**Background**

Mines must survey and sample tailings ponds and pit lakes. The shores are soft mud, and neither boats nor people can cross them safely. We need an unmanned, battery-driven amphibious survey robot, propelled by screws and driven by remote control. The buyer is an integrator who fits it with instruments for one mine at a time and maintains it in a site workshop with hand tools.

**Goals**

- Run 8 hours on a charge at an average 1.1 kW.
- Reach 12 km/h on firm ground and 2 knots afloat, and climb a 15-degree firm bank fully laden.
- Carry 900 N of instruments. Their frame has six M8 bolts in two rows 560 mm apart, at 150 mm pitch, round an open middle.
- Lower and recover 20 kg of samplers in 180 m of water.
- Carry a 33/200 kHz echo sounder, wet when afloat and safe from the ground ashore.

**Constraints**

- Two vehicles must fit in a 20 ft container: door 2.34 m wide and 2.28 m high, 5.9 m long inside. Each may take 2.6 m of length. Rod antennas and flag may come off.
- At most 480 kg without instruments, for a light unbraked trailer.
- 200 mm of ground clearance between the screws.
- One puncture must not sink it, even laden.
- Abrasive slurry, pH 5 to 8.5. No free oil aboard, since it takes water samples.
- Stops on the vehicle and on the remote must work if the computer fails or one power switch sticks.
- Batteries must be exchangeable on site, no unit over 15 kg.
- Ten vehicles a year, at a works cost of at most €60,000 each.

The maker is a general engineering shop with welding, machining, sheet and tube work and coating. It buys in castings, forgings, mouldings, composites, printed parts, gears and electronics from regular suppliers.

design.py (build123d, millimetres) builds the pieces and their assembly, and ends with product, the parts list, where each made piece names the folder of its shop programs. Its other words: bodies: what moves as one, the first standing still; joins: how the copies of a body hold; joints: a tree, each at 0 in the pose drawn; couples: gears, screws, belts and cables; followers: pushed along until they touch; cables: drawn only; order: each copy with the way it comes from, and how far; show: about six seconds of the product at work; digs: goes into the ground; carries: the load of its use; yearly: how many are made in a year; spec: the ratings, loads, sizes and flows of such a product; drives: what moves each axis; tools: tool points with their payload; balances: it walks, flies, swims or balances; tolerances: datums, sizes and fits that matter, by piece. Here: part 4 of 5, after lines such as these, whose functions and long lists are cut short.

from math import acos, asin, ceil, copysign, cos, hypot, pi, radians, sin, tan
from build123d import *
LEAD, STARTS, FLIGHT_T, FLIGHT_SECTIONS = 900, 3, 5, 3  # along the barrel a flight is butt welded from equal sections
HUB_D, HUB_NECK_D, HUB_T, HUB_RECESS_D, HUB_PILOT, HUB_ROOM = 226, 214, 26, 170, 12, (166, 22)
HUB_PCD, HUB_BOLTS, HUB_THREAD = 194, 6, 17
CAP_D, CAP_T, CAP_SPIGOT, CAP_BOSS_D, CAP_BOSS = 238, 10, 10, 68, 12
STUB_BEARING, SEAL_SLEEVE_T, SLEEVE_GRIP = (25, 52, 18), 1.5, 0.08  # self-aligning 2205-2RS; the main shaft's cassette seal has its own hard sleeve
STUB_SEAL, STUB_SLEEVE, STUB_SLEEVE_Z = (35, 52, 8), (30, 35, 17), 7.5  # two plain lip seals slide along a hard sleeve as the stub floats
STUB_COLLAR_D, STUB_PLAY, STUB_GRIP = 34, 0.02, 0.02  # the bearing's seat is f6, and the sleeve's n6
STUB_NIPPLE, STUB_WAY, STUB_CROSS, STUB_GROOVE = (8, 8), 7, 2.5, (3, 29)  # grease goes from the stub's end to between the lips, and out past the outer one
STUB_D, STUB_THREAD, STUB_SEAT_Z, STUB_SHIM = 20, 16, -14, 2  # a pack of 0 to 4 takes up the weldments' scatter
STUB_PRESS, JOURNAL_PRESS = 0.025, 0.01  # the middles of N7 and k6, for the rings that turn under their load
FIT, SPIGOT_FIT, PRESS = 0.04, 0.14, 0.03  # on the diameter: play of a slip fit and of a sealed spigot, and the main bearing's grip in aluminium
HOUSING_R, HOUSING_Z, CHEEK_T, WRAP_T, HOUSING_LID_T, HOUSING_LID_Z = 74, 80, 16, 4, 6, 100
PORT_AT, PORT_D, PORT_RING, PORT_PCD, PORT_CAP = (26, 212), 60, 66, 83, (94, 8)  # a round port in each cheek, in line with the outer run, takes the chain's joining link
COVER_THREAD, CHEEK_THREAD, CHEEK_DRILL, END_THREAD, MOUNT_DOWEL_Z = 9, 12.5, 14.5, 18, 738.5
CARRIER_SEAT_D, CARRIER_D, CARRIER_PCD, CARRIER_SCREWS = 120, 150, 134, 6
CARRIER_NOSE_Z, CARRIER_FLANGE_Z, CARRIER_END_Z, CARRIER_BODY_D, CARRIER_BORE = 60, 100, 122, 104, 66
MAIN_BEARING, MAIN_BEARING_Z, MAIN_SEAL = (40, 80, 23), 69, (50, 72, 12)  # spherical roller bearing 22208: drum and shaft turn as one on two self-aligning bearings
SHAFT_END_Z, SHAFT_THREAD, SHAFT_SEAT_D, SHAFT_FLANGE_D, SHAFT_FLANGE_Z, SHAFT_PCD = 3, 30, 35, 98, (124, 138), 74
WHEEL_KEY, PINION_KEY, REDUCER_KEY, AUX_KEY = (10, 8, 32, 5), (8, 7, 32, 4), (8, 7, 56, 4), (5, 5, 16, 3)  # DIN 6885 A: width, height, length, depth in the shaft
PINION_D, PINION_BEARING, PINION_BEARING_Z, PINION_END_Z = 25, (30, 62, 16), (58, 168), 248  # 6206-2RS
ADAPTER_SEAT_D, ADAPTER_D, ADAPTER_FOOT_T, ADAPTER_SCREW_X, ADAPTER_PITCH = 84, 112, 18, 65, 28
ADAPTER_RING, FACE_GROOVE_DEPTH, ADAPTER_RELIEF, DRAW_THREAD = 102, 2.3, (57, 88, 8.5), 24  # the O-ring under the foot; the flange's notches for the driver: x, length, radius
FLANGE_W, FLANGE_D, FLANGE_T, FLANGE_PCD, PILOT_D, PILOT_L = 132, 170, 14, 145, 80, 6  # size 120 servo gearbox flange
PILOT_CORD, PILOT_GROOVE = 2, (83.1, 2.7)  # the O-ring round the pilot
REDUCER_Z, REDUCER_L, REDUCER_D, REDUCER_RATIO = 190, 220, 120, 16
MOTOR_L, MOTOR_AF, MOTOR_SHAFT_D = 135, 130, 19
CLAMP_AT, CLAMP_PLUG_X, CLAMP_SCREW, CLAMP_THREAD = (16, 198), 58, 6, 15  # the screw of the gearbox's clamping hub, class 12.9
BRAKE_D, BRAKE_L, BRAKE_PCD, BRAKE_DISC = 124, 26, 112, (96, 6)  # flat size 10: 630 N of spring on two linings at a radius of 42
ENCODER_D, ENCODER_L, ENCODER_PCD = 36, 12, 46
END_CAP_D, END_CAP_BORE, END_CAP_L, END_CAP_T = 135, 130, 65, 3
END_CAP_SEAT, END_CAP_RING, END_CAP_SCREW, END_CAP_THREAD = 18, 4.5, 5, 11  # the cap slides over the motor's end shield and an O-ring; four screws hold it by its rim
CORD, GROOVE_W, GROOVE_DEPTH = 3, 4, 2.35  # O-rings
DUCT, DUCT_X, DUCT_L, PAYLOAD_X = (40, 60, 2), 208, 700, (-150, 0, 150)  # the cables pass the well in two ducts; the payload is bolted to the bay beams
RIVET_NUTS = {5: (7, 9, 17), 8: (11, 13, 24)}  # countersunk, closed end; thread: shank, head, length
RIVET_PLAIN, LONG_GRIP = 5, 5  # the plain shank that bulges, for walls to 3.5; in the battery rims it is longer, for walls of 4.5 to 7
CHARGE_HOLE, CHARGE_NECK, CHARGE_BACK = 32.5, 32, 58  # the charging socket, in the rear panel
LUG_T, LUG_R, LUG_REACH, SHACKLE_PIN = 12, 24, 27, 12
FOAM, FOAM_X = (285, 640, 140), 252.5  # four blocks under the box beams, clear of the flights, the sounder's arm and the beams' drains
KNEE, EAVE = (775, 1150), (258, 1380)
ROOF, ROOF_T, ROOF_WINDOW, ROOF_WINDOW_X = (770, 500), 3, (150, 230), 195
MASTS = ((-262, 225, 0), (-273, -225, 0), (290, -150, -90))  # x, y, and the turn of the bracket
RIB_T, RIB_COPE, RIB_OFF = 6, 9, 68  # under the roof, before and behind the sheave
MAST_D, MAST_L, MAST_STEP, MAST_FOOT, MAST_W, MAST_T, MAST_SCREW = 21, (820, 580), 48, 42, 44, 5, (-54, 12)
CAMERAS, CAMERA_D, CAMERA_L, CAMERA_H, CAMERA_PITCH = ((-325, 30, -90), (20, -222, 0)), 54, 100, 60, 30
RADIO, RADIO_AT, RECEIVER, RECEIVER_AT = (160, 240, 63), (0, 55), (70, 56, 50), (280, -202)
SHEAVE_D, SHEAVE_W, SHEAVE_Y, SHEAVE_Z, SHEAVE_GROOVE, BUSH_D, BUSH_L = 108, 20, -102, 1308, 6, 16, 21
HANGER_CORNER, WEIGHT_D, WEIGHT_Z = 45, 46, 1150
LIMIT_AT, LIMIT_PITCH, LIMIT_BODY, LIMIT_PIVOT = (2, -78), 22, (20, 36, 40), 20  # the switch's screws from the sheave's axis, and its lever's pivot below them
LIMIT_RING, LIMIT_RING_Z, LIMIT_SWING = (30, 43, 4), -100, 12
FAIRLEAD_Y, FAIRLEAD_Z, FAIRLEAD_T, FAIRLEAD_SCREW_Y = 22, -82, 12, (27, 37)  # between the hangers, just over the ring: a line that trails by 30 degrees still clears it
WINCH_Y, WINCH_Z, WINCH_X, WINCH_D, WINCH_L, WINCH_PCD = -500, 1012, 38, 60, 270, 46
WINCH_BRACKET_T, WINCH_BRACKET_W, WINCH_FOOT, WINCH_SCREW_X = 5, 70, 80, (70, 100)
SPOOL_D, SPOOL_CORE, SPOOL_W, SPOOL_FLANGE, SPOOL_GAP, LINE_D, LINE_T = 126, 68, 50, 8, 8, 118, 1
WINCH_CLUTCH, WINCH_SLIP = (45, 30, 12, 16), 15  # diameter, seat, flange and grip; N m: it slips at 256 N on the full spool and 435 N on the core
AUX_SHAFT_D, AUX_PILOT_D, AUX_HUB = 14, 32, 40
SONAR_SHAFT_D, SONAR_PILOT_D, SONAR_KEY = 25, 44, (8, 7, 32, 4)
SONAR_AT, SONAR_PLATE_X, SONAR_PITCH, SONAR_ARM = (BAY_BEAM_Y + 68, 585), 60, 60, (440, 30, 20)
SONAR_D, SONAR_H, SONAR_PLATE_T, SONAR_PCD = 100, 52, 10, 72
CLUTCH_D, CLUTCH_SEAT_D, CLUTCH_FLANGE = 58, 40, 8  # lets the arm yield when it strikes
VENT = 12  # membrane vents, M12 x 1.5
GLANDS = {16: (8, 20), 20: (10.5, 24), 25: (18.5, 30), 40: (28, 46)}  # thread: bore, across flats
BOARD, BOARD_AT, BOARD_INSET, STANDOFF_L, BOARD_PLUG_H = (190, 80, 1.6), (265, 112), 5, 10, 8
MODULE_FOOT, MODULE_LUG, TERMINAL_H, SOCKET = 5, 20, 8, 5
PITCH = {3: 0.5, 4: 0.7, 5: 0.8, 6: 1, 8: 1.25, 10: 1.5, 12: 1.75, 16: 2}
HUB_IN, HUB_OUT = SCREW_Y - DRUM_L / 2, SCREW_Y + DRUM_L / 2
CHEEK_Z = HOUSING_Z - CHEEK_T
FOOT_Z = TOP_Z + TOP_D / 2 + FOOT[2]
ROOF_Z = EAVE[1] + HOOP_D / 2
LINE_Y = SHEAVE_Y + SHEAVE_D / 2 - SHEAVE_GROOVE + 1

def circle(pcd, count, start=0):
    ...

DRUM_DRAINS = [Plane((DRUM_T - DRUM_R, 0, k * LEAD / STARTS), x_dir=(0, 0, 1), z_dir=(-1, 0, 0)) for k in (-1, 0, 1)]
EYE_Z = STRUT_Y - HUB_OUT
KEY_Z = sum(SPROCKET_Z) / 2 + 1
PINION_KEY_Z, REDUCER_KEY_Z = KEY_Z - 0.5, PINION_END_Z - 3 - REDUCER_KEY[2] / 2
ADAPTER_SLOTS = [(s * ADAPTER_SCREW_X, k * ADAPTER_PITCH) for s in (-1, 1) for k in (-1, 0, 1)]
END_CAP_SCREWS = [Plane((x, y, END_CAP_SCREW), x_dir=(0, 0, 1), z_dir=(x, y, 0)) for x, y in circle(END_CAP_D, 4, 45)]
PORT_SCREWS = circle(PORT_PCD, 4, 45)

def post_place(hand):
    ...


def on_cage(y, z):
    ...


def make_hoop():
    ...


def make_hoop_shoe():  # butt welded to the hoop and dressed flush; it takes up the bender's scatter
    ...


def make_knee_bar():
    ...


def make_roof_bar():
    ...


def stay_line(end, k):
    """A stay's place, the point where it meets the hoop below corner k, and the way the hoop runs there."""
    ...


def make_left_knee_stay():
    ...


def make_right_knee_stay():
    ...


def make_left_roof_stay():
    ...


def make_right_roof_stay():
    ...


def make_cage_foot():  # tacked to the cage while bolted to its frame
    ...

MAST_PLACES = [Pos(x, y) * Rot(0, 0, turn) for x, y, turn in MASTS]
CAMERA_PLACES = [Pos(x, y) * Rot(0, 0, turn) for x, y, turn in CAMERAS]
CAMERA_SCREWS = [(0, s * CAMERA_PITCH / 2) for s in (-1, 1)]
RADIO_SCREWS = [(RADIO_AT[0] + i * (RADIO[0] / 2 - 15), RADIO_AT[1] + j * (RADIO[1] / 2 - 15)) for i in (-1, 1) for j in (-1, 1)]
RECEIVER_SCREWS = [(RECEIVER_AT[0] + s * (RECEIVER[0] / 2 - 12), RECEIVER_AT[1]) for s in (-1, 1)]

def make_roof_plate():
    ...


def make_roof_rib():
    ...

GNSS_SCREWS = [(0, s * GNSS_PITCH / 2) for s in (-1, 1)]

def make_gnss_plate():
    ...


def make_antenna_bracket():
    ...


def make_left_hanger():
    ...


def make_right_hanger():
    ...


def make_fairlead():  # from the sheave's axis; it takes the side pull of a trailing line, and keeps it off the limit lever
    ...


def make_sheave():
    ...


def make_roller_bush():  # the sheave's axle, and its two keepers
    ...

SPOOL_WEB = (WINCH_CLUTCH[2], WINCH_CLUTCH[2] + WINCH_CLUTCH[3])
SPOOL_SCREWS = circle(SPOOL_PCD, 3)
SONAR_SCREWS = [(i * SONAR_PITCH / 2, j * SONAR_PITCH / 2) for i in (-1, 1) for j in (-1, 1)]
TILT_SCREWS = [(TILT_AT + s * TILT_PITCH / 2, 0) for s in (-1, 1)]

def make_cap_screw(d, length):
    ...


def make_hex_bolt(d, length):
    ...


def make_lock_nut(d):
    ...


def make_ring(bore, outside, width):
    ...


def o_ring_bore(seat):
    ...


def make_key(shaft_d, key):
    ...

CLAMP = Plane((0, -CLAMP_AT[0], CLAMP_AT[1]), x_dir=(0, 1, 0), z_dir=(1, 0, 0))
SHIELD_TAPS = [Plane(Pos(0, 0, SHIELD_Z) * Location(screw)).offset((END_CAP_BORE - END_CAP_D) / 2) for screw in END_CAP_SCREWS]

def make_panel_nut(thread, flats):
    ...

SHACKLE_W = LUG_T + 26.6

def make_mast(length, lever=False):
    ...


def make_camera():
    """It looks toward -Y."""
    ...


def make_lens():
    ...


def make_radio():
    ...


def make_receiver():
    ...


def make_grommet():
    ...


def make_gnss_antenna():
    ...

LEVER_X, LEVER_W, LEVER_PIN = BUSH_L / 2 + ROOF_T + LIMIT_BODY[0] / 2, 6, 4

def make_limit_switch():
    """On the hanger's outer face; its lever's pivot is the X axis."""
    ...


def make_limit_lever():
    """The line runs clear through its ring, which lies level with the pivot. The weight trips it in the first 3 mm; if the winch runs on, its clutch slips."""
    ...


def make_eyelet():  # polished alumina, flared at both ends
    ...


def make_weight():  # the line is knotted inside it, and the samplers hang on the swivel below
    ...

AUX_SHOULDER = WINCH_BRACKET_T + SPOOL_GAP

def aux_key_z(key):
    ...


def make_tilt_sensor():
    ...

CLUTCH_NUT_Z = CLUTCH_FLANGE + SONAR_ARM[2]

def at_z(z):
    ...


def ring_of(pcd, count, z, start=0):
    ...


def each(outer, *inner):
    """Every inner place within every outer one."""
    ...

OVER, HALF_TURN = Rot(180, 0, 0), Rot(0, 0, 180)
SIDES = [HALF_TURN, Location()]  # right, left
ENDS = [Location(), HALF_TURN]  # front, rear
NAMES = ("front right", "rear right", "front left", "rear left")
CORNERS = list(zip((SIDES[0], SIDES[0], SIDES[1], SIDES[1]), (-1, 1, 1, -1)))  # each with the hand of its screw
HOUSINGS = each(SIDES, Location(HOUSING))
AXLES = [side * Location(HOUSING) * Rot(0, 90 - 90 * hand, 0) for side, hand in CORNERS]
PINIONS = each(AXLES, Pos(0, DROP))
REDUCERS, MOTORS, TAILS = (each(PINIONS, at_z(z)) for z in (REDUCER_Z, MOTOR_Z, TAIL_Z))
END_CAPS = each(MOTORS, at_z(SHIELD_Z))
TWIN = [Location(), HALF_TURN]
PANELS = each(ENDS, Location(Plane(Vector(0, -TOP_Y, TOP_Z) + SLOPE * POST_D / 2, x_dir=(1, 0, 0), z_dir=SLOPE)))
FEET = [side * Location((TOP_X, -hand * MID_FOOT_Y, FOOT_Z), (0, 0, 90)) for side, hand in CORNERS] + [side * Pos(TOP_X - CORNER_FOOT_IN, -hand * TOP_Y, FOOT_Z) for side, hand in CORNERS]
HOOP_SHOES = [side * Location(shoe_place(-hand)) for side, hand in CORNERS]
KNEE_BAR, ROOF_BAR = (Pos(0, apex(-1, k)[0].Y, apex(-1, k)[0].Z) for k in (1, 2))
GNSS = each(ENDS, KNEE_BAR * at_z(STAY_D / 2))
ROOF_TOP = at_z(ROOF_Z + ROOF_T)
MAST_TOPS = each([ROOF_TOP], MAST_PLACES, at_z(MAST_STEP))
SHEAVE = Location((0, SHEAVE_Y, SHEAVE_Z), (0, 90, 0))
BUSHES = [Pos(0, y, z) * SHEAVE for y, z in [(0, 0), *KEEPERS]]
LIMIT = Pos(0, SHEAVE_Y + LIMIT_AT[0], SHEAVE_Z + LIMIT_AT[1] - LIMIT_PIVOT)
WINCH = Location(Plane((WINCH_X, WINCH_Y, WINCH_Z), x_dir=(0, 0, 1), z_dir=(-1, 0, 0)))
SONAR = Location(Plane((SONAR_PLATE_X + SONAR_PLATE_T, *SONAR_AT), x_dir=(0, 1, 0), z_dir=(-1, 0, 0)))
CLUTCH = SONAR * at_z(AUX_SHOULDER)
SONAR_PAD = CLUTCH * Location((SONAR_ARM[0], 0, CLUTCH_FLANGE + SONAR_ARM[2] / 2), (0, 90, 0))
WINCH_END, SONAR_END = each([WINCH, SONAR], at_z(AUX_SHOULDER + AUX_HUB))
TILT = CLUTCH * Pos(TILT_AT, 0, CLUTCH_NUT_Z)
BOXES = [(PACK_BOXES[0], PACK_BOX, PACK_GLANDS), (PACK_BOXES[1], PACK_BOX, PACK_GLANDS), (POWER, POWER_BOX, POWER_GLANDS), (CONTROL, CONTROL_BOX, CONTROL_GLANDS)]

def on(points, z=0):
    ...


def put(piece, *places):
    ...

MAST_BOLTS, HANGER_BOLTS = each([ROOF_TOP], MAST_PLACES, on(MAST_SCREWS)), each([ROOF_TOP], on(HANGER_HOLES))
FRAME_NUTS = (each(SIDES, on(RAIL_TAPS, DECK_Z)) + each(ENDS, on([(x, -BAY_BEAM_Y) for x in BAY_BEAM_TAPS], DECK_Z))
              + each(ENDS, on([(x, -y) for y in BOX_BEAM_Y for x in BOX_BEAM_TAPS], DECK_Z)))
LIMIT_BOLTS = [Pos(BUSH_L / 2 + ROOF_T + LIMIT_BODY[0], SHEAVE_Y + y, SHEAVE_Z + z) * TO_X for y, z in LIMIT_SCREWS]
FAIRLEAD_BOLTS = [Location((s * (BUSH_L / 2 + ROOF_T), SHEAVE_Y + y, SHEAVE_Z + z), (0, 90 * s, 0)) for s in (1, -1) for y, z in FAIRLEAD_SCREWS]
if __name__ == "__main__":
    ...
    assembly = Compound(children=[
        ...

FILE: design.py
        *put(make_cap_screw(6, 16), [SONAR_PAD], ring_of(SONAR_PCD, 4, 0, 45), OVER),  # Transducer screw, thread lock
        *put(make_cap_screw(5, 12), [WINCH], ring_of(WINCH_PCD + 2, 4, WINCH_BRACKET_T, 45)),  # Winch motor screw, thread lock
        *put(make_cap_screw(5, 20), [SONAR], on(SONAR_SCREWS, SONAR_PLATE_T)),  # Sonar motor screw, thread lock
        WINCH * at_z(aux_key_z(AUX_KEY)) * make_key(AUX_SHAFT_D, AUX_KEY),  # Gear motor key-1
        SONAR * at_z(aux_key_z(SONAR_KEY)) * make_key(SONAR_SHAFT_D, SONAR_KEY),  # Sonar key-1
        WINCH_END * make_ring(5.5, 20, 2),  # Shaft end washer-1
        WINCH_END * at_z(2) * make_cap_screw(5, 12),  # Shaft end screw, thread lock-1
        SONAR_END * make_ring(9, 35, 3),  # Sonar end washer-1
        SONAR_END * at_z(3) * make_hex_bolt(8, 20),  # Sonar end bolt, thread lock-1
        TILT * make_tilt_sensor(),  # Arm angle sensor-1
        *put(make_cap_screw(4, 12), [CLUTCH], on(TILT_SCREWS, CLUTCH_NUT_Z + MODULE_FOOT)),  # Sensor screw, thread lock

        *put(make_hoop(), SIDES, Location(on_cage(0, FOOT_Z))),  # Hoop
        *put(make_hoop_shoe(), HOOP_SHOES),  # Hoop shoe
        *put(make_knee_bar(), ENDS, KNEE_BAR),  # Knee bar
        *put(make_roof_bar(), ENDS, ROOF_BAR),  # Roof bar
        *put(make_left_knee_stay(), SIDES, Location(stay_line(-1, 1)[0])),  # Left knee stay
        *put(make_right_knee_stay(), SIDES, Location(stay_line(1, 1)[0])),  # Right knee stay
        *put(make_left_roof_stay(), SIDES, Location(stay_line(-1, 2)[0])),  # Left roof stay
        *put(make_right_roof_stay(), SIDES, Location(stay_line(1, 2)[0])),  # Right roof stay
        *put(make_cage_foot(), FEET),  # Cage foot
        *put(make_cap_screw(8, 25), FEET),  # Cage bolt, thread lock
        at_z(ROOF_Z) * make_roof_plate(),  # Roof plate-1
        *put(make_roof_rib(), [Location((0, SHEAVE_Y + s * RIB_OFF, EAVE[1]), (90, 0, 0)) for s in (-1, 1)]),  # Roof rib
        *put(make_gnss_plate(), GNSS),  # GNSS plate
        *put(make_gnss_antenna(), GNSS, at_z(ROOF_T)),  # GNSS antenna
        *put(make_antenna_bracket(), [ROOF_TOP], MAST_PLACES),  # Antenna bracket
        MAST_TOPS[0] * make_mast(MAST_L[0], lever=True),  # Telemetry antenna-1
        *put(make_mast(MAST_L[1]), MAST_TOPS[1:]),  # Rod antenna
        *put(make_panel_nut(16, 20), MAST_TOPS, at_z(-MAST_T)),  # Antenna nut
        *put(make_camera(), [ROOF_TOP], CAMERA_PLACES),  # Camera
        *put(make_lens(), [ROOF_TOP], CAMERA_PLACES, Location((0, -CAMERA_L / 2, CAMERA_H), (90, 0, 0))),  # Camera lens
        ROOF_TOP * Pos(*RADIO_AT) * make_radio(),  # Radio-1
        ROOF_TOP * Pos(*RECEIVER_AT) * make_receiver(),  # Remote receiver-1
        *put(make_grommet(), on([mast[:2] for mast in MASTS], ROOF_Z)),  # Grommet
        *put(make_cap_screw(5, 12), each([at_z(ROOF_Z)], on(RADIO_SCREWS + RECEIVER_SCREWS) + each(CAMERA_PLACES, on(CAMERA_SCREWS))) + each(GNSS, on(GNSS_SCREWS)), OVER),  # Roof screw, nylon patch
        *put(make_cap_screw(5, 16), each(MAST_BOLTS, at_z(MAST_T)) + HANGER_BOLTS),  # Roof bolt
        *put(make_lock_nut(5), each(MAST_BOLTS, at_z(-ROOF_T)) + each(HANGER_BOLTS, at_z(-2 * ROOF_T)), OVER),  # Roof nut
        Pos(BUSH_L / 2, SHEAVE_Y, SHEAVE_Z) * make_left_hanger(),  # Left hanger-1
        Pos(-BUSH_L / 2, SHEAVE_Y, SHEAVE_Z) * make_right_hanger(),  # Right hanger-1
        *put(make_roller_bush(), BUSHES),  # Roller bush
        SHEAVE * make_sheave(),  # Sheave-1
        *put(make_hex_bolt(8, 40), BUSHES, at_z(BUSH_L / 2 + ROOF_T)),  # Sheave bolt
        *put(make_lock_nut(8), BUSHES, at_z(-BUSH_L / 2 - ROOF_T), OVER),  # Sheave nut
        Pos(0, SHEAVE_Y, SHEAVE_Z) * make_fairlead(),  # Fairlead-1
        Pos(0, LINE_Y, SHEAVE_Z + FAIRLEAD_Z) * make_eyelet(),  # Eyelet-1
        *put(make_cap_screw(4, 10), FAIRLEAD_BOLTS),  # Fairlead screw, thread lock
        LIMIT * make_limit_switch(),  # Limit switch-1
        LIMIT * make_limit_lever(),  # Limit lever-1
        *put(make_cap_screw(4, 30), LIMIT_BOLTS),  # Limit switch screw
        *put(make_lock_nut(4), LIMIT_BOLTS, at_z(-ROOF_T - LIMIT_BODY[0]) * OVER),  # Limit switch nut
        Pos(0, LINE_Y, WEIGHT_Z) * make_weight(),  # Line weight-1
    ])


# ---------------------------------------------------------------- the product
LOCKED = ("Panel screw", "Hub cap screw", "Drum bolt", "Drive plate screw", "Stub lock bolt", "Mount screw", "Cover screw", "Carrier screw", "Draw screw", "Adapter screw",
          "Pinion bolt", "Flange screw", "Brake screw", "Encoder screw", "Motor cap screw", "Box screw", "Tray screw", "Board screw", "Transducer screw", "Winch motor screw",
          "Sonar motor screw", "Shaft end screw", "Sonar end bolt", "Sensor screw", "Cage bolt", "Port screw", "Clamp screw", "Spool screw", "Fairlead screw", "Guard screw")


def locked(name):
    """Thread lock also parts the stainless steel from the aluminium; it would crack the plastic cases on the roof."""
    return name + ", thread lock" * (name in LOCKED) + ", nylon patch" * (name == "Roof screw")


def one(name, k=0):
    return f"{locked(name)}-{k + 1}"


def nth(name, k, count=1):
    """The copies of the k-th set, from 0."""
    return [one(name, k * count + i) for i in range(count)]


def made(material, finish, *names):
    return {name: {"folder": name.lower().replace(" ", "_"), "material": material, "finish": finish} for name in names}


def thread(male, d, pitch, start, end):
    return {"male": male, "d": d, "pitch": pitch, "from": list(start), "to": list(end)}


def taps(d, points, z0, z1):
    return [thread(False, d, PITCH[d], (x, y, z0), (x, y, z1)) for x, y in points]


def unit(name, finish, grams, material="aluminium 6061-T6", threads=()):
    return {"bought": name, "finish": finish, "material": material, "grams": grams, **({"threads": list(threads)} if threads else {})}


def axial(male, d, pitch, z0, z1):
    return [thread(male, d, pitch, (0, 0, z0), (0, 0, z1))]


BAR, SHEET, STAINLESS, STEEL = "aluminium 6061-T6", "aluminium 5052-H32", "stainless steel 316", "steel C45"
BARE, DARK, BLACK, MOTOR_GREY = "aluminium", "#2e3238 paint", "#1c1e22 paint", "#4b4a47 paint"
REDUCER = "planetary gearbox 16:1, size 120, keyed clamping hub 19, hollow output 25 with two keyways, 260 N m rated and 416 peak, greased for life, IP67"
MOTOR = "brushless servo motor 48 V 2.7 kW, 9 N m, 2900 rpm, keyed shaft, IP67, with winding thermistor and three potted 10 mm2 leads"
BRAKE = "spring-applied holding brake 24 V 22 W, 16 N m, flat type, 124 x 26"
WINCH_MOTOR = "planetary gear motor 24 V 120 W, 80:1, 15 N m at 60 rpm, with encoder and holding brake, IP67"
SONAR_MOTOR = "worm gear motor 24 V 40 W, 20 N m at 5 rpm, turning without end, IP68"
MAIN_ROLLERS, STUB_BALLS = "spherical roller bearing 22208 E, 40 x 80 x 23", "sealed self-aligning ball bearing 2205-2RS, stainless, 25 x 52 x 18"
MAIN_CASSETTE = "cassette shaft seal {} x {} x {} for mud, with its own hardened sleeve".format(*MAIN_SEAL)
LIMIT_SWITCH = "winch limit switch with sprung ring lever, NC contact 24 V 3 A, IP67"
STANDARD = {
    "ISO4762 M3x6": ["Board screw"], "ISO4762 M3x8": ["Encoder screw"], "ISO4762 M4x10": ["Tray screw", "Fairlead screw", "Guard screw"], "ISO4762 M4x12": ["Sensor screw"],
    "ISO4762 M4x30": ["Limit switch screw"], "ISO4762 M5x35": ["Brake screw"], "ISO4762 M5x12": ["Shaft end screw", "Roof screw", "Winch motor screw"],
    "ISO4762 M5x16": ["Roof bolt"], "ISO4762 M5x20": ["Sonar motor screw"], "ISO4762 M6x16": ["Transducer screw"], "ISO4762 M6x30": ["Carrier screw"],
    "ISO4762 M8x25": ["Hub cap screw", "Drive plate screw", "Flange screw", "Cage bolt"], "ISO4762 M8x30": ["Adapter screw"], "ISO4762 M8x50": ["Winch bolt"],
    "ISO7380 M3x8": ["Spool screw"], "ISO7380 M4x12": ["Cover screw", "Motor cap screw"], "ISO7380 M4x16": ["Port screw"],
    "ISO7380 M5x16": ["Box screw"], "ISO7380 M5x25": ["Battery lid screw"], "ISO7380 M6x10": ["Panel screw"],
    "ISO7089 M8": ["Adapter washer"], "ISO7089 M16": ["Stub washer"], "ISO4017 M8x35": ["Draw screw"],
    "ISO4017 M8x20": ["Pinion bolt", "Sonar end bolt"], "ISO4017 M8x25": ["Drum bolt"], "ISO4017 M8x40": ["Sheave bolt"], "ISO4017 M8x45": ["Mount screw"], "ISO4017 M8x70": ["Strut bolt"], "ISO4017 M10x16": ["Stub lock bolt"],
    "ISO10511 M4": ["Limit switch nut"], "ISO7040 M5": ["Roof nut"], "ISO7040 M8": ["Strut nut", "Sheave nut", "Winch nut"], "ISO7040 M16": ["Stub nut"], "ISO2338 10x24": ["Dowel"],
}
O_RINGS = {"Hub cap O-ring": o_ring_bore(HUB_RECESS_D), "Carrier O-ring": o_ring_bore(CARRIER_SEAT_D), "Adapter O-ring": ADAPTER_RING,
           "Port O-ring": PORT_RING, "Motor cap O-ring": o_ring_bore(END_CAP_BORE)}
PIECES = {
    **made(BAR, BARE, "Side rail", "End beam", "Crush sleeve", "Winch sleeve", "Bay beam", "Box beam", "Pillar", "Deck bar", "Tow lug", "Strut", "Strut eye", "Strut gusset", "Strut brace", "Corner plate",
           "Brace cleat", "Whip tab", "Hub ring", "Hub cap", "Left cheek", "Right cheek", "Housing lid", "Mount plate", "Housing cover", "Bearing carrier", "Drive plate", "Drain boss",
           "Motor adapter", "Pinion sleeve", "Battery tray", "Power tray", "Control tray", "Spool", "Sonar plate", "Sonar arm", "Sonar pad", "Cage sleeve", "Cable duct", "Lug doubler",
           "Port cap", "Fairlead", "Pillar strap"),
    **made(BAR, DARK, "Top side rail", "Top end rail", "Left post", "Right post", "Deck rail", "Panel ledge", "Lower ledge", "Battery rim", "Power rim", "Control rim"),
    **made(BAR, BLACK, "Knee bar", "Roof bar", "Left knee stay", "Right knee stay", "Left roof stay", "Right roof stay", "Hoop shoe", "Cage foot", "Roof rib"),
    **made(BAR, MOTOR_GREY, "Motor cap"),
    **made("aluminium 6061-T4", BLACK, "Hoop"),
    **made(SHEET, BARE, "Barrel", "Bulkhead", "Cone", "Right flight", "Left flight", "Right flight tip", "Left flight tip", "Housing wrap", "Antenna bracket", "Winch bracket",
           "Battery lid", "Power lid", "Control lid", "Housing wall", "Spool cover", "Spool guard"),
    **made(SHEET, DARK, "End panel", "Rear panel", "Side panel", "Battery tub", "Battery side", "Power tub", "Control tub", "Box side"),
    **made(SHEET, BLACK, "Roof plate", "GNSS plate", "Left hanger", "Right hanger"),
    **made(STAINLESS, "stainless steel", "Stub axle", "Screw shaft", "Bearing spacer", "Roller bush"),
    **made("alloy steel 42CrMo4", "steel", "Pinion shaft"),
    **made("acetal (POM)", "black plastic", "Sheave"),
    **made("rubber EPDM", "black rubber", "Battery mat"),
    **made("foam", "black rubber", "Cover gasket", "Battery gasket", "Power gasket", "Control gasket", "Battery pad"),
    **made("FR4", "green plastic", "Stop board"),
    **{locked(name): {"bought": size, "material": STAINLESS, "finish": "stainless steel"} for size, names in STANDARD.items() for name in names},
    **{name: {"bought": f"ORING {bore}x{CORD}", "material": "rubber NBR"} for name, bore in O_RINGS.items()},
    "Pilot O-ring": {"bought": f"ORING {PILOT_D}x{PILOT_CORD}", "material": "rubber NBR"},
    locked("Clamp screw"): {"bought": "ISO4762 M6x20", "material": "alloy steel 42CrMo4", "finish": "blackened steel"},  # class 12.9, tightened to 16 N m inside the sealed gearbox
    "Lid screw": unit("button head sealing screw M5 x 12 with captive O-ring", "stainless steel", 2.6, STAINLESS, axial(True, 5, PITCH[5], 0, -12)),
    "Gasket stop": unit("spacer ring 5.3 x 9 x 2.7", "stainless steel", 0.9, STAINLESS),
    "Foam block": unit("closed-cell PVC foam block {1} x {0} x {2}, 48 kg/m3, polyurethane coated".format(*FOAM), "black rubber", 1400, "foam"),
    **{name: unit(f"blind rivet nut M{d}, countersunk, closed end, grip {grip}", "stainless steel", grams, STAINLESS,
                  axial(False, d, PITCH[d], -RIVET_PLAIN - longer, 1.5 - RIVET_NUTS[d][2] - longer))
       for name, d, longer, grip, grams in (("Rivet nut", 5, 0, "1.5 to 3.5", 3), ("Long rivet nut", 5, LONG_GRIP, "4.5 to 7", 4), ("Payload nut", 8, 0, "1.5 to 3.5", 9))},
    "Stub shim": unit("pack of shim rings DIN 988 20 x 28", "stainless steel", 5, STAINLESS),
    "Stub bearing outer ring": unit(STUB_BALLS, "stainless steel", 110, "stainless steel 420"),
    "Stub bearing inner ring": unit(STUB_BALLS, "stainless steel", 50, "stainless steel 420"),
    "Main bearing outer ring": unit(MAIN_ROLLERS, "steel", 350, "bearing steel 100Cr6"),
    "Main bearing inner ring": unit(MAIN_ROLLERS, "steel", 180, "bearing steel 100Cr6"),
    "Main bearing circlip": {**unit("circlip DIN 472 80 x 2.5", "steel", 22, "spring steel"), "flexible": True},
    "Grease nipple": unit("grease nipple DIN 71412 A M6 x 1", "stainless steel", 3, STAINLESS, axial(True, 6, 1, 0, -5.5)),
    "Stub nipple": unit("grease nipple DIN 71412 A M8 x 1", "stainless steel", 5, STAINLESS, axial(True, STUB_NIPPLE[0], 1, 0, -5.5)),
    "Pinion bearing outer ring": unit("sealed ball bearing 6206-2RS, 30 x 62 x 16", "steel", 135, "bearing steel 100Cr6"),
    "Pinion bearing inner ring": unit("sealed ball bearing 6206-2RS, 30 x 62 x 16", "steel", 65, "bearing steel 100Cr6"),
    "Stub seal": unit("radial shaft seal DIN 3760 A 35 x 52 x 8, with stainless spring", "black rubber", 16, "rubber NBR"),
    "Stub seal sleeve": unit("inner ring 30 x 35 x 17 with oil hole, stainless, hardened and plunge-ground", "stainless steel", 33, "stainless steel 420"),
    "Shaft seal": unit(MAIN_CASSETTE, "black rubber", 45, "rubber NBR"),
    "Shaft seal sleeve": unit(MAIN_CASSETTE, "stainless steel", 23, "stainless steel 420"),
    "Circlip": {**unit("circlip DIN 471 25 x 1.2", "steel", 2, "stainless spring steel 301"), "flexible": True},
    "Sprocket key": unit("parallel key DIN 6885 A 10 x 8 x 32", "steel", 19, STEEL),
    "Pinion key": unit("parallel key DIN 6885 A 8 x 7 x 32", "steel", 13, STEEL),
    "Reducer key": unit("parallel key DIN 6885 A 8 x 7 x 56", "steel", 24, STEEL),
    "Motor key": unit("parallel key DIN 6885 A 6 x 6 x 28", "steel", 8, STEEL),
    "Sonar key": unit("parallel key DIN 6885 A 8 x 7 x 32, stainless", "stainless steel", 13, STAINLESS),
    "Gear motor key": unit("parallel key DIN 6885 A 5 x 5 x 16", "stainless steel", 3, STAINLESS),
    "Sprocket": unit("duplex sprocket 12B-2, 18 hardened teeth, bore 35 with two keyways", "blackened steel", 1600, STEEL),
    "Pinion sprocket": unit("duplex sprocket 12B-2, 12 hardened teeth, bore 25 with two keyways", "blackened steel", 750, STEEL),
    "Chain": unit("duplex roller chain ISO 606 12B-2, 64 links with joining link, greased", "steel", 2800, STEEL),
    "Shaft nut": unit("self-locking shaft nut GUK M30 x 1.5, 44 x 10.7", "steel", 60, STEEL, axial(False, SHAFT_THREAD, 1.5, 0, -10.7)),
    "End washer": unit("shaft end washer 9 x 35 x 3", "zinc steel", 21, STEEL),
    "Shaft end washer": unit("large washer 5.5 x 20 x 2", "stainless steel", 5, STAINLESS),
    "Sonar end washer": unit("shaft end washer 9 x 35 x 3, stainless", "stainless steel", 21, STAINLESS),
    "Reducer case": unit(REDUCER, "#a9a393 paint", 5200, STEEL, taps(8, circle(FLANGE_PCD, 4), REDUCER_L, REDUCER_L - FLANGE_T)
                         + [thread(False, 12, 1.5, CLAMP.offset(CLAMP_PLUG_X).origin, CLAMP.offset(CLAMP_PLUG_X - 12).origin)]),
    "Reducer output": unit(REDUCER, "steel", 2400, STEEL),
    "Reducer input": unit(REDUCER, "steel", 500, STEEL, [thread(False, CLAMP_SCREW, PITCH[CLAMP_SCREW], CLAMP.offset(-0.75).origin, CLAMP.offset(-CLAMP_THREAD).origin)]),
    **{name: unit("sealing plug M12 x 1.5 with captive O-ring", "stainless steel", 12, STAINLESS, axial(True, 12, 1.5, 0, -8)) for name in ("Gearbox plug", "Drain plug")},
    "Motor stator": unit(MOTOR, MOTOR_GREY, 5200, threads=taps(5, circle(BRAKE_PCD, 3), MOTOR_L, MOTOR_L - 11)
                         + [thread(False, 4, PITCH[4], tap.origin, tap.offset(-END_CAP_THREAD).origin) for tap in SHIELD_TAPS]),
    "Motor rotor": unit(MOTOR, "steel", 2400, STEEL),
    "Brake coil": unit(BRAKE, "blackened steel", 1600, STEEL, taps(3, circle(ENCODER_PCD, 2, 90), BRAKE_L, BRAKE_L - 8)),
    "Brake disc": unit(BRAKE, "steel", 160, STEEL),
    "Encoder": unit("magnetic shaft-end encoder 5 V, 12 bit", "black plastic", 25, "PBT-GF30"),
    "Vent": unit("membrane vent M12 x 1.5 with O-ring", "black plastic", 4, "PA6", axial(True, VENT, 1.5, 0, -10)),
    "Vent nut": unit("lock nut M12 x 1.5", "black plastic", 1, "PA6", axial(False, VENT, 1.5, 0, -5)),
    "Shackle": unit("bow shackle 12 mm", "stainless steel", 190, STAINLESS, axial(False, SHACKLE_PIN, 1.75, -SHACKLE_W / 2 + 12.6, -SHACKLE_W / 2)),
    "Shackle pin": unit("shackle screw pin M12", "stainless steel", 60, STAINLESS, axial(True, SHACKLE_PIN, 1.75, -SHACKLE_W + 14, -SHACKLE_W - 1)),
    "Stop button": unit("emergency stop button 22 mm, latching, 2 NC contacts 24 V 6 A, IP67", "#b3262c plastic", 70, "PA6", axial(True, 22, 1, 0, -14)),
    "Battery isolator": unit("battery isolator switch 60 V 300 A, 22 mm neck, IP67", "black plastic", 260, "PA6-GF30", axial(True, 22, 1, 0, 12)),
    "Switch nut": unit("panel nut M22 x 1", "black plastic", 3, "PA6", axial(False, 22, 1, 0, -5)),
    "Charging socket": unit("charging socket 60 V 40 A, touch-proof, with screw cap, 32 mm neck, IP67", "black plastic", 120, "PA6-GF30 V0", axial(True, CHARGE_NECK, 1.5, 0, 12)),
    "Socket nut": unit("panel nut M32 x 1.5", "black plastic", 5, "PA6", axial(False, CHARGE_NECK, 1.5, 0, -5)),
    "Flag whip": unit("glass fibre safety whip 2.5 m with spring foot, M12 stud", "#c8922a plastic", 480, "PA6-GF30", axial(True, 12, 1.75, 0, -12)),
    "Flag": unit("safety flag with sleeve", "#b8452e plastic", 25, "fabric"),
    **{f"Gland M{m}": unit(f"cable gland M{m} x 1.5, IP68", "black plastic", m, "PA6", axial(True, m, 1.5, 0, -10)) for m in GLANDS},
    **{f"Gland nut M{m}": unit(f"gland lock nut M{m} x 1.5", "black plastic", m // 6, "PA6", axial(False, m, 1.5, 0, -5)) for m in GLANDS},
    "Battery pack": unit("lithium polymer battery 51.8 V 50 Ah in a hard case, with two pairs of poles, 80 A fuse, BMS protection and thermistor", "#25408a plastic", 14800, "ABS V0"),
    "Battery plug": unit("angled battery plug 200 A for 25 mm2, coded and latching, touch-proof", "#c8641e plastic", 40, "PA6-GF30 V0"),
    "Motor controller": unit("brushless motor controller 75 V 150 A, CAN, with precharge, encoder input and safe torque off input", "#20242a paint", 950),
    "Terminal block": unit("terminal block 300 A, two copper bus bars in an insulating cover", "#8a8d90 plastic", 380, "copper"),
    "Fuse block": unit("fuse block with four 80 V 80 A fuses and a return bus bar, in an insulating cover", "#8a8d90 plastic", 420, "copper"),
    "Main fuse": unit("fuse 80 V 300 A in covered holder, with a 15 A branch fuse", "black plastic", 140, "PBT-GF30 V0"),
    "Charge fuse": unit("fuse 80 V 40 A in covered holder, with a return terminal", "black plastic", 70, "PBT-GF30 V0"),

    "Stop terminals": unit("terminal strip, 8 poles, 24 V 16 A", "#8a8d90 plastic", 40, "PA6 V0"),
    "Contactor": unit("sealed DC contactor 350 A, coil 24 V 6 W, with mirror contact", "black plastic", 430, "PBT-GF30 V0"),
    "Tool relay": unit("power relay 24 V 30 A with two force-guided contacts in series, coil 24 V 2 W with suppressor, and feed-through terminals", "black plastic", 130, "PBT-GF30 V0"),
    "Converter": unit("DC converter 48 V to 24 V 500 W, with fused outputs and feed-through signal terminals", "aluminium", 750),
    "Computer": unit("fanless computer 24 V 30 W with CAN and digital outputs", "#30343a paint", 1400),
    "Navigation unit": unit("inertial navigation unit 24 V 3 W", "#b02a22 paint", 170),
    "Ethernet switch": unit("Ethernet switch 24 V 4 W, 5 ports", "#28507a paint", 180),
    "Echo sounder": unit("echo sounder 33 and 200 kHz, 24 V 6 W", "#d0d0cc paint", 320),
    "Winch and sonar driver": unit("two-channel DC motor driver 24 V 2 x 15 A, CAN, with brake output, limit inputs and stop input", "#20242a paint", 260),
    "Standoff": unit("hexagon standoff M3 x 10, male and female", "stainless steel", 2, STAINLESS, axial(True, 3, 0.5, 0, -5) + axial(False, 3, 0.5, STANDOFF_L, STANDOFF_L - 7)),
    "Winch motor": unit(WINCH_MOTOR, "#24262a paint", 2700, threads=taps(5, circle(WINCH_PCD + 2, 4, 45), 0, -12)),
    "Winch shaft": unit(WINCH_MOTOR, "stainless steel", 220, STAINLESS, taps(5, [(0, 0)], AUX_SHOULDER + AUX_HUB - 0.5, AUX_SHOULDER + AUX_HUB - 12.5)),
    "Winch line": unit("braided high-modulus polyethylene line 1 mm, 200 m, breaks at 1.6 kN", "#b39a5e plastic", 150, "HDPE"),
    "Winch clutch": unit("friction torque limiter 45 x 40, 3 to 20 N m, bore 14 with keyway", "stainless steel", 250, STAINLESS, axial(True, WINCH_CLUTCH[1], 1.5, AUX_HUB, SPOOL_WEB[1] - 3)),
    "Winch clutch nut": unit(f"self-locking setting nut M30 x 1.5 with disc spring and lining, set to {WINCH_SLIP} N m", "stainless steel", 75, STAINLESS,
                             axial(False, WINCH_CLUTCH[1], 1.5, 0, AUX_HUB - SPOOL_WEB[1])),
    "Eyelet": unit("flanged ceramic eyelet 4 x 12 x 14", "#e4ddd0 plastic", 5, "glass"),
    "Line weight": unit("line weight 46 mm with breakaway swivel 400 N, for the samplers", "black rubber", 380, STAINLESS),
    "Sonar motor": unit(SONAR_MOTOR, "#24262a paint", 1700, threads=taps(5, SONAR_SCREWS, 0, -12)),
    "Sonar shaft": unit(SONAR_MOTOR, "stainless steel", 480, STAINLESS, taps(8, [(0, 0)], AUX_SHOULDER + AUX_HUB - 0.5, AUX_SHOULDER + AUX_HUB - 0.5 - END_THREAD)),
    "Arm angle sensor": unit("tilt sensor 360 degrees, 24 V 0.5 W, IP68", "black plastic", 45, "PBT-GF30"),
    "Slip clutch": unit("friction torque limiter 58 x 40, 5 to 35 N m, bore 25 with keyway", "stainless steel", 320, STAINLESS, axial(True, CLUTCH_SEAT_D, 1.5, AUX_HUB, CLUTCH_NUT_Z - 3)),
    "Slip clutch nut": unit("self-locking setting nut M40 x 1.5 with disc spring and lining, set to 25 N m", "stainless steel", 120, STAINLESS, axial(False, CLUTCH_SEAT_D, 1.5, 0, AUX_HUB - CLUTCH_NUT_Z)),
    "Sonar transducer": unit("echo sounder transducer 33 and 200 kHz, IP68", "black plastic", 900, "PA6", taps(6, circle(SONAR_PCD, 4, 45), 0, 14)),
    "GNSS antenna": unit("GNSS antenna with RTK receiver, 24 V 2 W, IP67", "#3a3d44 plastic", 130, "ASA", taps(5, GNSS_SCREWS, 0, 12)),
    "Telemetry antenna": unit("glass fibre rod antenna 900 MHz, N-type bulkhead", "#c9c9cc plastic", 420, "PA6-GF30", axial(True, 16, 1, 0, -20)),
    "Rod antenna": unit("glass fibre rod antenna 2.4 GHz, N-type bulkhead", "#c4bdb2 plastic", 300, "PA6-GF30", axial(True, 16, 1, 0, -20)),
    "Antenna nut": unit("N-type bulkhead nut", "stainless steel", 6, STAINLESS, axial(False, 16, 1, 0, -5)),
    "Camera": unit("network camera 24 V 4 W, 194 degrees, IP67", "aluminium", 330, threads=taps(5, CAMERA_SCREWS, 0, 12)),
    "Camera lens": unit("network camera 24 V 4 W, 194 degrees, IP67", "black plastic", 20, "glass"),
    "Radio": unit("radio unit 24 V 20 W for telemetry and video, with network switch, IP67", "#17181b paint", 1300, threads=taps(5, [(x - RADIO_AT[0], y - RADIO_AT[1]) for x, y in RADIO_SCREWS], 0, 12)),
    "Remote receiver": unit("safety receiver 900 MHz for the hand remote, 24 V 2 W, with two force-guided stop relays 24 V 6 A, IP67", "black plastic", 160, "ASA", taps(5, [(x - RECEIVER_AT[0], 0) for x, _ in RECEIVER_SCREWS], 0, 12)),
    "Grommet": unit("grommet for a 12 mm hole in 3 mm sheet", "black rubber", 1, "rubber EPDM"),
    "Limit switch": unit(LIMIT_SWITCH, "#3a3a3c plastic", 60, "PA6"),
    "Limit lever": unit(LIMIT_SWITCH, "stainless steel", 40, STAINLESS),
}


def xyz(place, *point):
    return [round(v, 3) for v in (place * Pos(*point)).position]


def way(place, *step):
    return [round(v, 6) for v in (place * Pos(*step)).position - place.position]


def flight_copies(k):
    """The sections of screw k's flights, ring by ring from the tips at the inner end to those at the outer."""
    hand = "Right" if CORNERS[k][1] > 0 else "Left"
    tips, sections = nth(f"{hand} flight tip", k // 2, 2 * STARTS), nth(f"{hand} flight", k // 2, FLIGHT_SECTIONS * STARTS)
    return [tips[1::2], *(sections[i::FLIGHT_SECTIONS] for i in range(FLIGHT_SECTIONS)), tips[::2]]


def drum_drains(k):
    """The bosses and the plugs of screw k; those of the two housings come first."""
    return [[one(name, len(HOUSINGS) + k * len(DRUM_DRAINS) + i) for i in range(len(DRUM_DRAINS))] for name in ("Drain boss", "Drain plug")]


def sets(k, **counts):
    return [copy for name, count in counts.items() for copy in nth(name.replace("_", " ").replace("O ring", "O-ring"), k, count)]


BODIES = {"frame": []}
for k, name in enumerate(NAMES):
    BODIES[f"{name} screw"] = [copy for group in (*flight_copies(k), *drum_drains(k)) for copy in group] + sets(
        k, Barrel=1, Bulkhead=2, Cone=2, Hub_ring=2, Hub_cap=1, Hub_cap_O_ring=1, Hub_cap_screw=HUB_BOLTS, Stub_seal=2, Stub_bearing_outer_ring=1, Main_bearing_inner_ring=1,
        Shaft_seal_sleeve=1, Bearing_spacer=1, Screw_shaft=1, Sprocket_key=2, Dowel=2, Sprocket=1, Shaft_nut=1, Drive_plate=1, Drive_plate_screw=6, Drum_bolt=HUB_BOLTS)
    BODIES[f"{name} pinion"] = sets(k, Pinion_bearing_inner_ring=2, Pinion_shaft=1, Pinion_key=2, Reducer_key=2, Pinion_sprocket=1, End_washer=1, Pinion_bolt=1, Reducer_output=1)
    BODIES[f"{name} rotor"] = sets(k, Motor_rotor=1, Motor_key=1, Reducer_input=1, Clamp_screw=1, Brake_disc=1)
BODIES["winch"] = sets(0, Winch_shaft=1, Winch_clutch=1, Winch_clutch_nut=1, Spool=1, Spool_cover=1, Spool_screw=len(SPOOL_SCREWS),
                       Winch_line=1, Gear_motor_key=1, Shaft_end_washer=1, Shaft_end_screw=1)
BODIES["sonar"] = sets(0, Sonar_shaft=1, Slip_clutch=1, Slip_clutch_nut=1, Sonar_arm=1, Sonar_pad=1, Sonar_transducer=1, Transducer_screw=4,
                       Sonar_key=1, Sonar_end_washer=1, Sonar_end_bolt=1, Arm_angle_sensor=1, Sensor_screw=2)
BODIES["sheave"] = ["Sheave-1"]
BODIES["line weight"] = ["Line weight-1"]
BODIES["limit lever"] = ["Limit lever-1"]
LINE_RANGE, LINE_RATE = (-47, 200000), round(radians(LINE_D / 2), 3)  # from the limit switch to all paid out; mm a degree on the full spool

JOINTS = [{"name": f"{name} {part}", "type": "hinge", "on": "frame", "moves": f"{name} {part}", "at": xyz(places[k], 0, 0, z), "axis": [0, 1, 0]}
          for k, name in enumerate(NAMES) for part, places, z in (("screw", AXLES, HOUSING_Z), ("pinion", PINIONS, HOUSING_Z), ("rotor", MOTORS, MOTOR_L / 2))]
JOINTS += [
    {"name": "winch", "type": "hinge", "on": "frame", "moves": "winch", "at": xyz(WINCH, 0, 0, 0), "axis": [-1, 0, 0], "range": [int(end / LINE_RATE) for end in LINE_RANGE]},
    {"name": "sonar", "type": "hinge", "on": "frame", "moves": "sonar", "at": xyz(SONAR, 0, 0, 0), "axis": [-1, 0, 0], "range": [0, 90]},
    {"name": "sheave", "type": "hinge", "on": "frame", "moves": "sheave", "at": xyz(SHEAVE, 0, 0, 0), "axis": [-1, 0, 0]},
    {"name": "limit lever", "type": "hinge", "on": "frame", "moves": "limit lever", "at": xyz(LIMIT, LEVER_X, 0, 0), "axis": [1, 0, 0], "range": [0, LIMIT_SWING]},
    # Wound in 41, the weight meets the limit switch's ring lever
    {"name": "line", "type": "cord", "on": "frame", "moves": "line weight", "at": [0, LINE_Y, SHEAVE_Z], "axis": [0, 0, -1], "range": list(LINE_RANGE)},
]
COUPLES = [couple for k, name in enumerate(NAMES) for couple in (
    {"follows": f"{name} pinion", "drive": f"{name} screw", "between": [one("Pinion sprocket", k), one("Sprocket", k)], "belt": one("Chain", k)},
    {"follows": f"{name} rotor", "drive": f"{name} pinion", "ratio": REDUCER_RATIO, "between": [one("Reducer input", k), one("Reducer output", k)], "unit": True},
)] + [{"follows": "line", "drive": "winch", "ratio": LINE_RATE, "drum": "Winch line-1"}]

# Motor 9 N m rated and 19 peak, through 16:1 and 18:12 at 90%; 2900 rpm gives 14.5 km/h on the flights' rims.
# The chain pulls 3.5 kN rated and 7.3 kN at the peak, and breaks at 57.8 kN.
DRIVES = [{"joint": f"{name} screw", "by": [one("Motor stator", k), one("Motor rotor", k)], "rated": 194, "peak": 400, "speed": 725, "brake": True} for k, name in enumerate(NAMES)] + [
    {"joint": "winch", "by": ["Winch motor-1", "Winch shaft-1"], "rated": WINCH_SLIP, "peak": WINCH_SLIP, "speed": 360, "brake": True},  # the motor gives 15 and 30; the clutch passes no more, braked or driven
    {"joint": "sonar", "by": ["Sonar motor-1", "Sonar shaft-1"], "rated": 20, "peak": 25, "speed": 30, "brake": True},  # its worm holds it; the clutch slips at 25
]


def fits(*rounds, faces=(), within=0.05):
    """rounds: diameter, z and ISO class on the size as drawn; faces: radius and z."""
    return {"general": "ISO 2768-mK", "features": [{"at": [0, d / 2, z], "size": size, "ra": 0.8 if size[-1] in "67" else 1.6} for d, z, size in rounds]
            + [{"at": [0, r, z], "place": within} for r, z in faces]}


# Every seat, journal, spigot and seal bore is held closer than usual, and so are the faces that set the float of the pinion's bearings.
COLLAR_Z = (PINION_BEARING_Z[0] + PINION_BEARING[2], PINION_BEARING_Z[1])
TOLERANCES = {
    "Bearing carrier": fits((MAIN_BEARING[1] - PRESS, MAIN_BEARING_Z + 8, "H7"), (CARRIER_SEAT_D - SPIGOT_FIT, CHEEK_Z + 2, "h8"), (MAIN_SEAL[1], CARRIER_END_Z - 5, "H8")),
    "Motor adapter": fits((PINION_BEARING[1], PINION_BEARING_Z[0] + 8, "H7"), (ADAPTER_SEAT_D - SPIGOT_FIT, CHEEK_Z + 2, "h8"), (PILOT_D, REDUCER_Z - PILOT_L + 1.5, "H8"),
                          faces=[(PINION_BEARING[1] / 2 - 2, PINION_BEARING_Z[0]), (ADAPTER_D / 2, REDUCER_Z)]),
    "Hub cap": fits((STUB_BEARING[1] - STUB_PRESS, STUB_SEAT_Z + 8, "JS7"), (STUB_SEAL[1], CAP_T + 2, "H8"), (HUB_RECESS_D - SPIGOT_FIT, -1.5, "h8")),
    "Screw shaft": fits((MAIN_BEARING[0] + JOURNAL_PRESS, MAIN_BEARING_Z + 8, "js6"), (SHAFT_SEAT_D - FIT / 2, KEY_Z, "h7"), (MAIN_SEAL[0], CARRIER_END_Z - 5, "h8"),
                        (SHAFT_FLANGE_D - SPIGOT_FIT, SHAFT_FLANGE_Z[1] - 4, "h8")),
    "Pinion shaft": fits(*((PINION_BEARING[0] + JOURNAL_PRESS, z + 8, "js6") for z in PINION_BEARING_Z), *((PINION_D - FIT / 2, z, "h7") for z in (PINION_KEY_Z, REDUCER_KEY_Z)),
                         faces=[(PINION_BEARING[0] / 2 + 1.5, z) for z in COLLAR_Z]),
    "Pinion sleeve": fits((PINION_BEARING[1] - 0.2, 20, "h9"), faces=[(PINION_BEARING[1] / 2 - 2, z) for z in (0, COLLAR_Z[1] - COLLAR_Z[0] - 0.1)]),
    "Stub axle": fits((STUB_BEARING[0] - STUB_PLAY, STUB_SEAT_Z + 8, "h6"), (STUB_SLEEVE[0] + STUB_GRIP, CAP_T + 2, "js6"), (STUB_D - FIT, EYE_Z, "h8")),
    "Strut eye": fits((STUB_D, 0, "H8")),
    "Left cheek": fits((CARRIER_SEAT_D, -CHEEK_T / 2, "H9")),
    "Right cheek": fits((CARRIER_SEAT_D, CHEEK_T / 2, "H9")),
    "Hub ring": {"general": "ISO 2768-mK", "datums": [[0, HUB_PCD / 2, 0], [0, HUB_RECESS_D / 2, -HUB_PILOT / 2]],  # in the welded drum, both ends to one axis
                 "features": [{"at": [0, HUB_RECESS_D / 2, -HUB_PILOT / 2], "size": "H8", "position": 0.05, "ra": 1.6}, {"at": [0, HUB_PCD / 2, 0], "place": 0.025}]},
    "Drive plate": fits((HUB_RECESS_D - SPIGOT_FIT, HUB_IN + CAP_SPIGOT / 2, "h8"), (SHAFT_FLANGE_D, SHAFT_FLANGE_Z[1] - 4, "H8")),
    "Spool": fits((WINCH_CLUTCH[1], sum(SPOOL_WEB) / 2, "H9")),
    "Motor cap": fits((END_CAP_BORE, END_CAP_SEAT / 2, "H9")),
    "Sonar arm": fits((CLUTCH_SEAT_D, SONAR_ARM[2] / 2, "H9")),
}
TOLERANCES["together"] = [["Screw shaft", "Drive plate"], ["Pillar", "Mount plate"]]

JOINS = []


def join(kind, first, *others):
    JOINS.extend([first, other, kind] for other in others)


def step(copies, direction, travel):
    return {"put": [copies] if isinstance(copies, str) else list(copies), "from": list(direction), "travel": travel}


def route(copies, *moves):
    return {"put": [copies] if isinstance(copies, str) else list(copies), "path": [list(move) for move in moves]}


def first(copy):
    return {"put": [copy]}


def group(name, steps, direction=None, travel=0):
    """What is built aside, and then goes in as one."""
    return [{"group": name, "steps": steps}, step(f"@{name}", direction, travel) if direction else first(f"@{name}")]


def singly(copies, places, direction, travel):
    return [step(copy, way(place, *direction), travel) for copy, place in zip(copies, places)]


TOP, BELOW, LEFT, RIGHT, FRONT, REAR = (0, 0, 1), (0, 0, -1), (1, 0, 0), (-1, 0, 0), (0, -1, 0), (0, 1, 0)
OUTBOARD, LENGTHWAYS = (RIGHT, LEFT), (FRONT, REAR)
POSTS = ["Right post-1", "Left post-1", "Left post-2", "Right post-2"]  # in the order of NAMES


def frame_steps():
    """All welds are TIG, in a jig."""
    beams = nth("Bay beam", 0, 2) + nth("Box beam", 0, 4)
    cage_sleeves, ducts = nth("Cage sleeve", 0, 8), nth("Cable duct", 0, 2)
    for s in range(2):
        join("weld", one("Side rail", s), *beams, *nth("End beam", 0, 2), *nth("Pillar", s, 2), *nth("Pillar strap", s, 2))
        join("weld", one("Top side rail", s), *nth("Top end rail", 0, 2), *nth("Pillar", s, 2), "Deck bar-1", "Deck rail-1", *POSTS[2 * s:2 * s + 2], *nth("Side panel", s, 2),
             *cage_sleeves[2 * s:2 * s + 2])
        join("weld", one("Top end rail", s), *POSTS[s::2], one("Panel ledge", s), *cage_sleeves[4 + s::2])
        join("weld", one("End beam", s), *POSTS[s::2], one("Lug doubler", s), one("Lug doubler", s + 2), one("Lower ledge", s))
        join("weld", one("Bay beam", s), *ducts)
        join("crimp", one("Side rail", s), *nth("Rivet nut", s, 6))
        join("crimp", one("Bay beam", s), *nth("Rivet nut", 6 + s, 2), *nth("Payload nut", s, len(PAYLOAD_X)))
    for k, post in enumerate(POSTS):
        join("weld", post, one("Side panel", k))
        join("weld", one("Pillar", k), one("Pillar strap", k))
        join("weld", one("Lug doubler", k), one("Tow lug", k))
        join("crimp", one("Box beam", k), one("Rivet nut", 16 + k))
    join("weld", "Deck bar-1", *nth("Winch sleeve", 0, 2))
    join("weld", "Sonar plate-1", "Bay beam-2")
    ring = [first("Top side rail-1"), step(["Deck bar-1", "Deck rail-1"], LEFT, 60), step("Top side rail-2", LEFT, 80)]
    ring += [step(one("Top end rail", e), LENGTHWAYS[e], 80) for e in range(2)]
    ring += singly(POSTS, [side * Location(post_place(-hand)) for side, hand in CORNERS], (0, 0, -1), 80)
    ring += singly(nth("Panel ledge", 0, 2), PANELS, (0, -1, 1), 60) + [step(cage_sleeves + nth("Winch sleeve", 0, 2), TOP, 60)]
    steps = [first("Side rail-1"), step(beams, TOP, 100), step("Side rail-2", LEFT, 80), step("Sonar plate-1", REAR, 40), step(ducts, TOP, 20)]
    steps += [step(one("End beam", e), LENGTHWAYS[e], 80) for e in range(2)]
    steps += [step([one(name, e), one(name, e + 2)], LENGTHWAYS[e], 40) for name in ("Lug doubler", "Tow lug") for e in range(2)]
    for k in range(4):
        for tube, sleeves, toward in ((one("Side rail", k // 2), nth("Crush sleeve", k, 4), OUTBOARD[k // 2]), (one("End beam", k % 2), nth("Crush sleeve", k + 4, 4), LENGTHWAYS[k % 2])):
            join("weld", tube, *sleeves)
            steps.append(step(sleeves, toward, 60))
    steps += [step(nth("Pillar", s, 2), OUTBOARD[s], 40) for s in range(2)] + [step(nth("Pillar strap", 0, 4), BELOW, 40)]
    steps += group("top frame", ring, TOP, 300)
    steps += [step(nth("Side panel", s, 2), OUTBOARD[s], 80) for s in range(2)] + singly(nth("Lower ledge", 0, 2), PANELS, (0, 0, 1), 60)
    return steps + [step(nth("Rivet nut", 0, len(FRAME_NUTS)) + nth("Payload nut", 0, 2 * len(PAYLOAD_X)), TOP, 30)]


def housing_steps(s):
    cheeks, place, dowels = [one("Right cheek", s), one("Left cheek", s)], HOUSINGS[s], nth("Dowel", 4 + s, 2)
    for cheek in cheeks:
        join("weld", cheek, one("Housing wrap", s), one("Housing wall", s), one("Housing lid", s), one("Mount plate", s))
    for dowel, pillar in zip(dowels, nth("Pillar", s, 2)):
        join("press", dowel, pillar, one("Mount plate", s))
    join("weld", one("Housing wrap", s), one("Housing wall", s), one("Housing lid", s), one("Drain boss", s))
    join("weld", one("Housing wall", s), one("Housing lid", s))
    steps = [first(cheeks[0]), step(one("Housing wrap", s), way(place, 0, 0, 1), 160), step(one("Housing wall", s), way(place, 1, 0, 0), 20), step(cheeks[1], way(place, 0, 0, 1), 40),
             step(one("Housing lid", s), way(place, 0, 1, 0), 40), step(one("Mount plate", s), OUTBOARD[1 - s], 40), step(one("Vent", len(BOXES) + s), way(place, 0, 1, 0), 30),
             step(one("Drain boss", s), BELOW, 20), step(one("Drain plug", s), BELOW, 20)]
    return group(f"housing {s + 1}", steps, OUTBOARD[s], 200) + [step(nth("Mount screw", s, 6), OUTBOARD[1 - s], 60), step(dowels, OUTBOARD[1 - s], 60)]


def drive_steps(k):
    """The shaft's cartridge, the pinion's cartridge, the chain, and the gear motor. The chain's ends meet, slack, behind the port, and its joining link goes in
    through that; it is turned up to the window for its clip. The adapter is then drawn up and clamped."""
    out, back, key = way(AXLES[k], 0, 0, 1), way(AXLES[k], 0, 0, -1), way(AXLES[k], 1, 0, 0)
    bearing, seal = sets(k, Main_bearing_outer_ring=1, Main_bearing_inner_ring=1), sets(k, Shaft_seal=1, Shaft_seal_sleeve=1)
    outers, inners = nth("Pinion bearing outer ring", k, 2), nth("Pinion bearing inner ring", k, 2)
    join("press", one("Bearing carrier", k), bearing[0], seal[0])
    join("snap", one("Main bearing circlip", k), one("Bearing carrier", k))
    join("press", one("Screw shaft", k), bearing[1], seal[1], *nth("Dowel", k, 2))
    join("press", one("Drive plate", k), *nth("Dowel", k, 2))
    join("press", one("Pinion shaft", k), *inners)
    join("clamp", one("Reducer input", k), one("Motor rotor", k))
    join("press", one("Brake disc", k), one("Motor rotor", k))
    shaft = [first(one("Bearing carrier", k)), step(bearing, back, 50), step(one("Main bearing circlip", k), back, 20), step(seal, out, 30), step(one("Screw shaft", k), out, 140),
             step(one("Bearing spacer", k), back, 80), *singly(nth("Sprocket key", k, 2), each([AXLES[k]], TWIN), (1, 0, 0), 60), step(one("Sprocket", k), back, 70),
             step(one("Shaft nut", k), back, 30), step(one("Carrier O-ring", k), back, 90), step(one("Grease nipple", k), way(AXLES[k], 0, 1, 0), 20)]
    spindle = [first(one("Pinion shaft", k)), step([outers[0], inners[0]], back, 80), step(one("Pinion sleeve", k), out, 180), step([outers[1], inners[1]], out, 80),
               *singly(sets(k, Pinion_key=2, Reducer_key=2), each([AXLES[k]], 2 * TWIN), (1, 0, 0), 30)]
    pinion = [first(one("Motor adapter", k)), *group(f"pinion shaft {k + 1}", spindle, out, 200),
              step(one("Pinion sprocket", k), back, 60), step(one("End washer", k), back, 20), step(one("Pinion bolt", k), back, 40)]
    motor = [{"put": sets(k, Motor_stator=1, Motor_rotor=1)}, step(one("Motor key", k), key, 15), step(sets(k, Brake_coil=1, Brake_disc=1), out, 60), step(nth("Brake screw", k, 3), out, 50),
             step(one("Encoder", k), out, 20), step(nth("Encoder screw", k, 2), out, 20), step(one("Motor cap O-ring", k), out, 60), step(one("Motor cap", k), out, 80),
             *singly(nth("Motor cap screw", k, 4), each([END_CAPS[k]], [Location(screw) for screw in END_CAP_SCREWS]), (0, 0, 1), 20)]
    flange = nth("Flange screw", k, 8)
    return [
        *group(f"shaft cartridge {k + 1}", shaft, out, 100), step(nth("Carrier screw", k, CARRIER_SCREWS), out, 60),
        step(one("Drive plate", k), out, 40), step(nth("Drive plate screw", k, 6), out, 40), step(nth("Dowel", k, 2), out, 40),
        step(one("Adapter O-ring", k), out, 20), *group(f"pinion cartridge {k + 1}", pinion, out, 100),
        step(nth("Adapter washer", k, len(ADAPTER_SLOTS)), out, 110), step(nth("Adapter screw", k, len(ADAPTER_SLOTS)), out, 130),
        {"put": [one("Chain", k)], "in_place": "threaded"}, step(one("Draw screw", k), way(AXLES[k], 0, 1, 0), 50),
        step(one("Port O-ring", k), out, 20), step(one("Port cap", k), out, 20), step(nth("Port screw", k, len(PORT_SCREWS)), out, 25),
        step(one("Pilot O-ring", k), out, 20), step(sets(k, Reducer_case=1, Reducer_output=1, Reducer_input=1), out, 70), step(flange[:4], out, 40),
        *group(f"motor {k + 1}", motor, out, 60),
        *[route(screw, way(AXLES[k], 0, 0, 45), way(AXLES[k], x, y, 0)) for screw, (x, y) in zip(flange[4:], circle(30, 4))],
        step(one("Clamp screw", k), key, 70), step(one("Gearbox plug", k), key, 15),
    ]
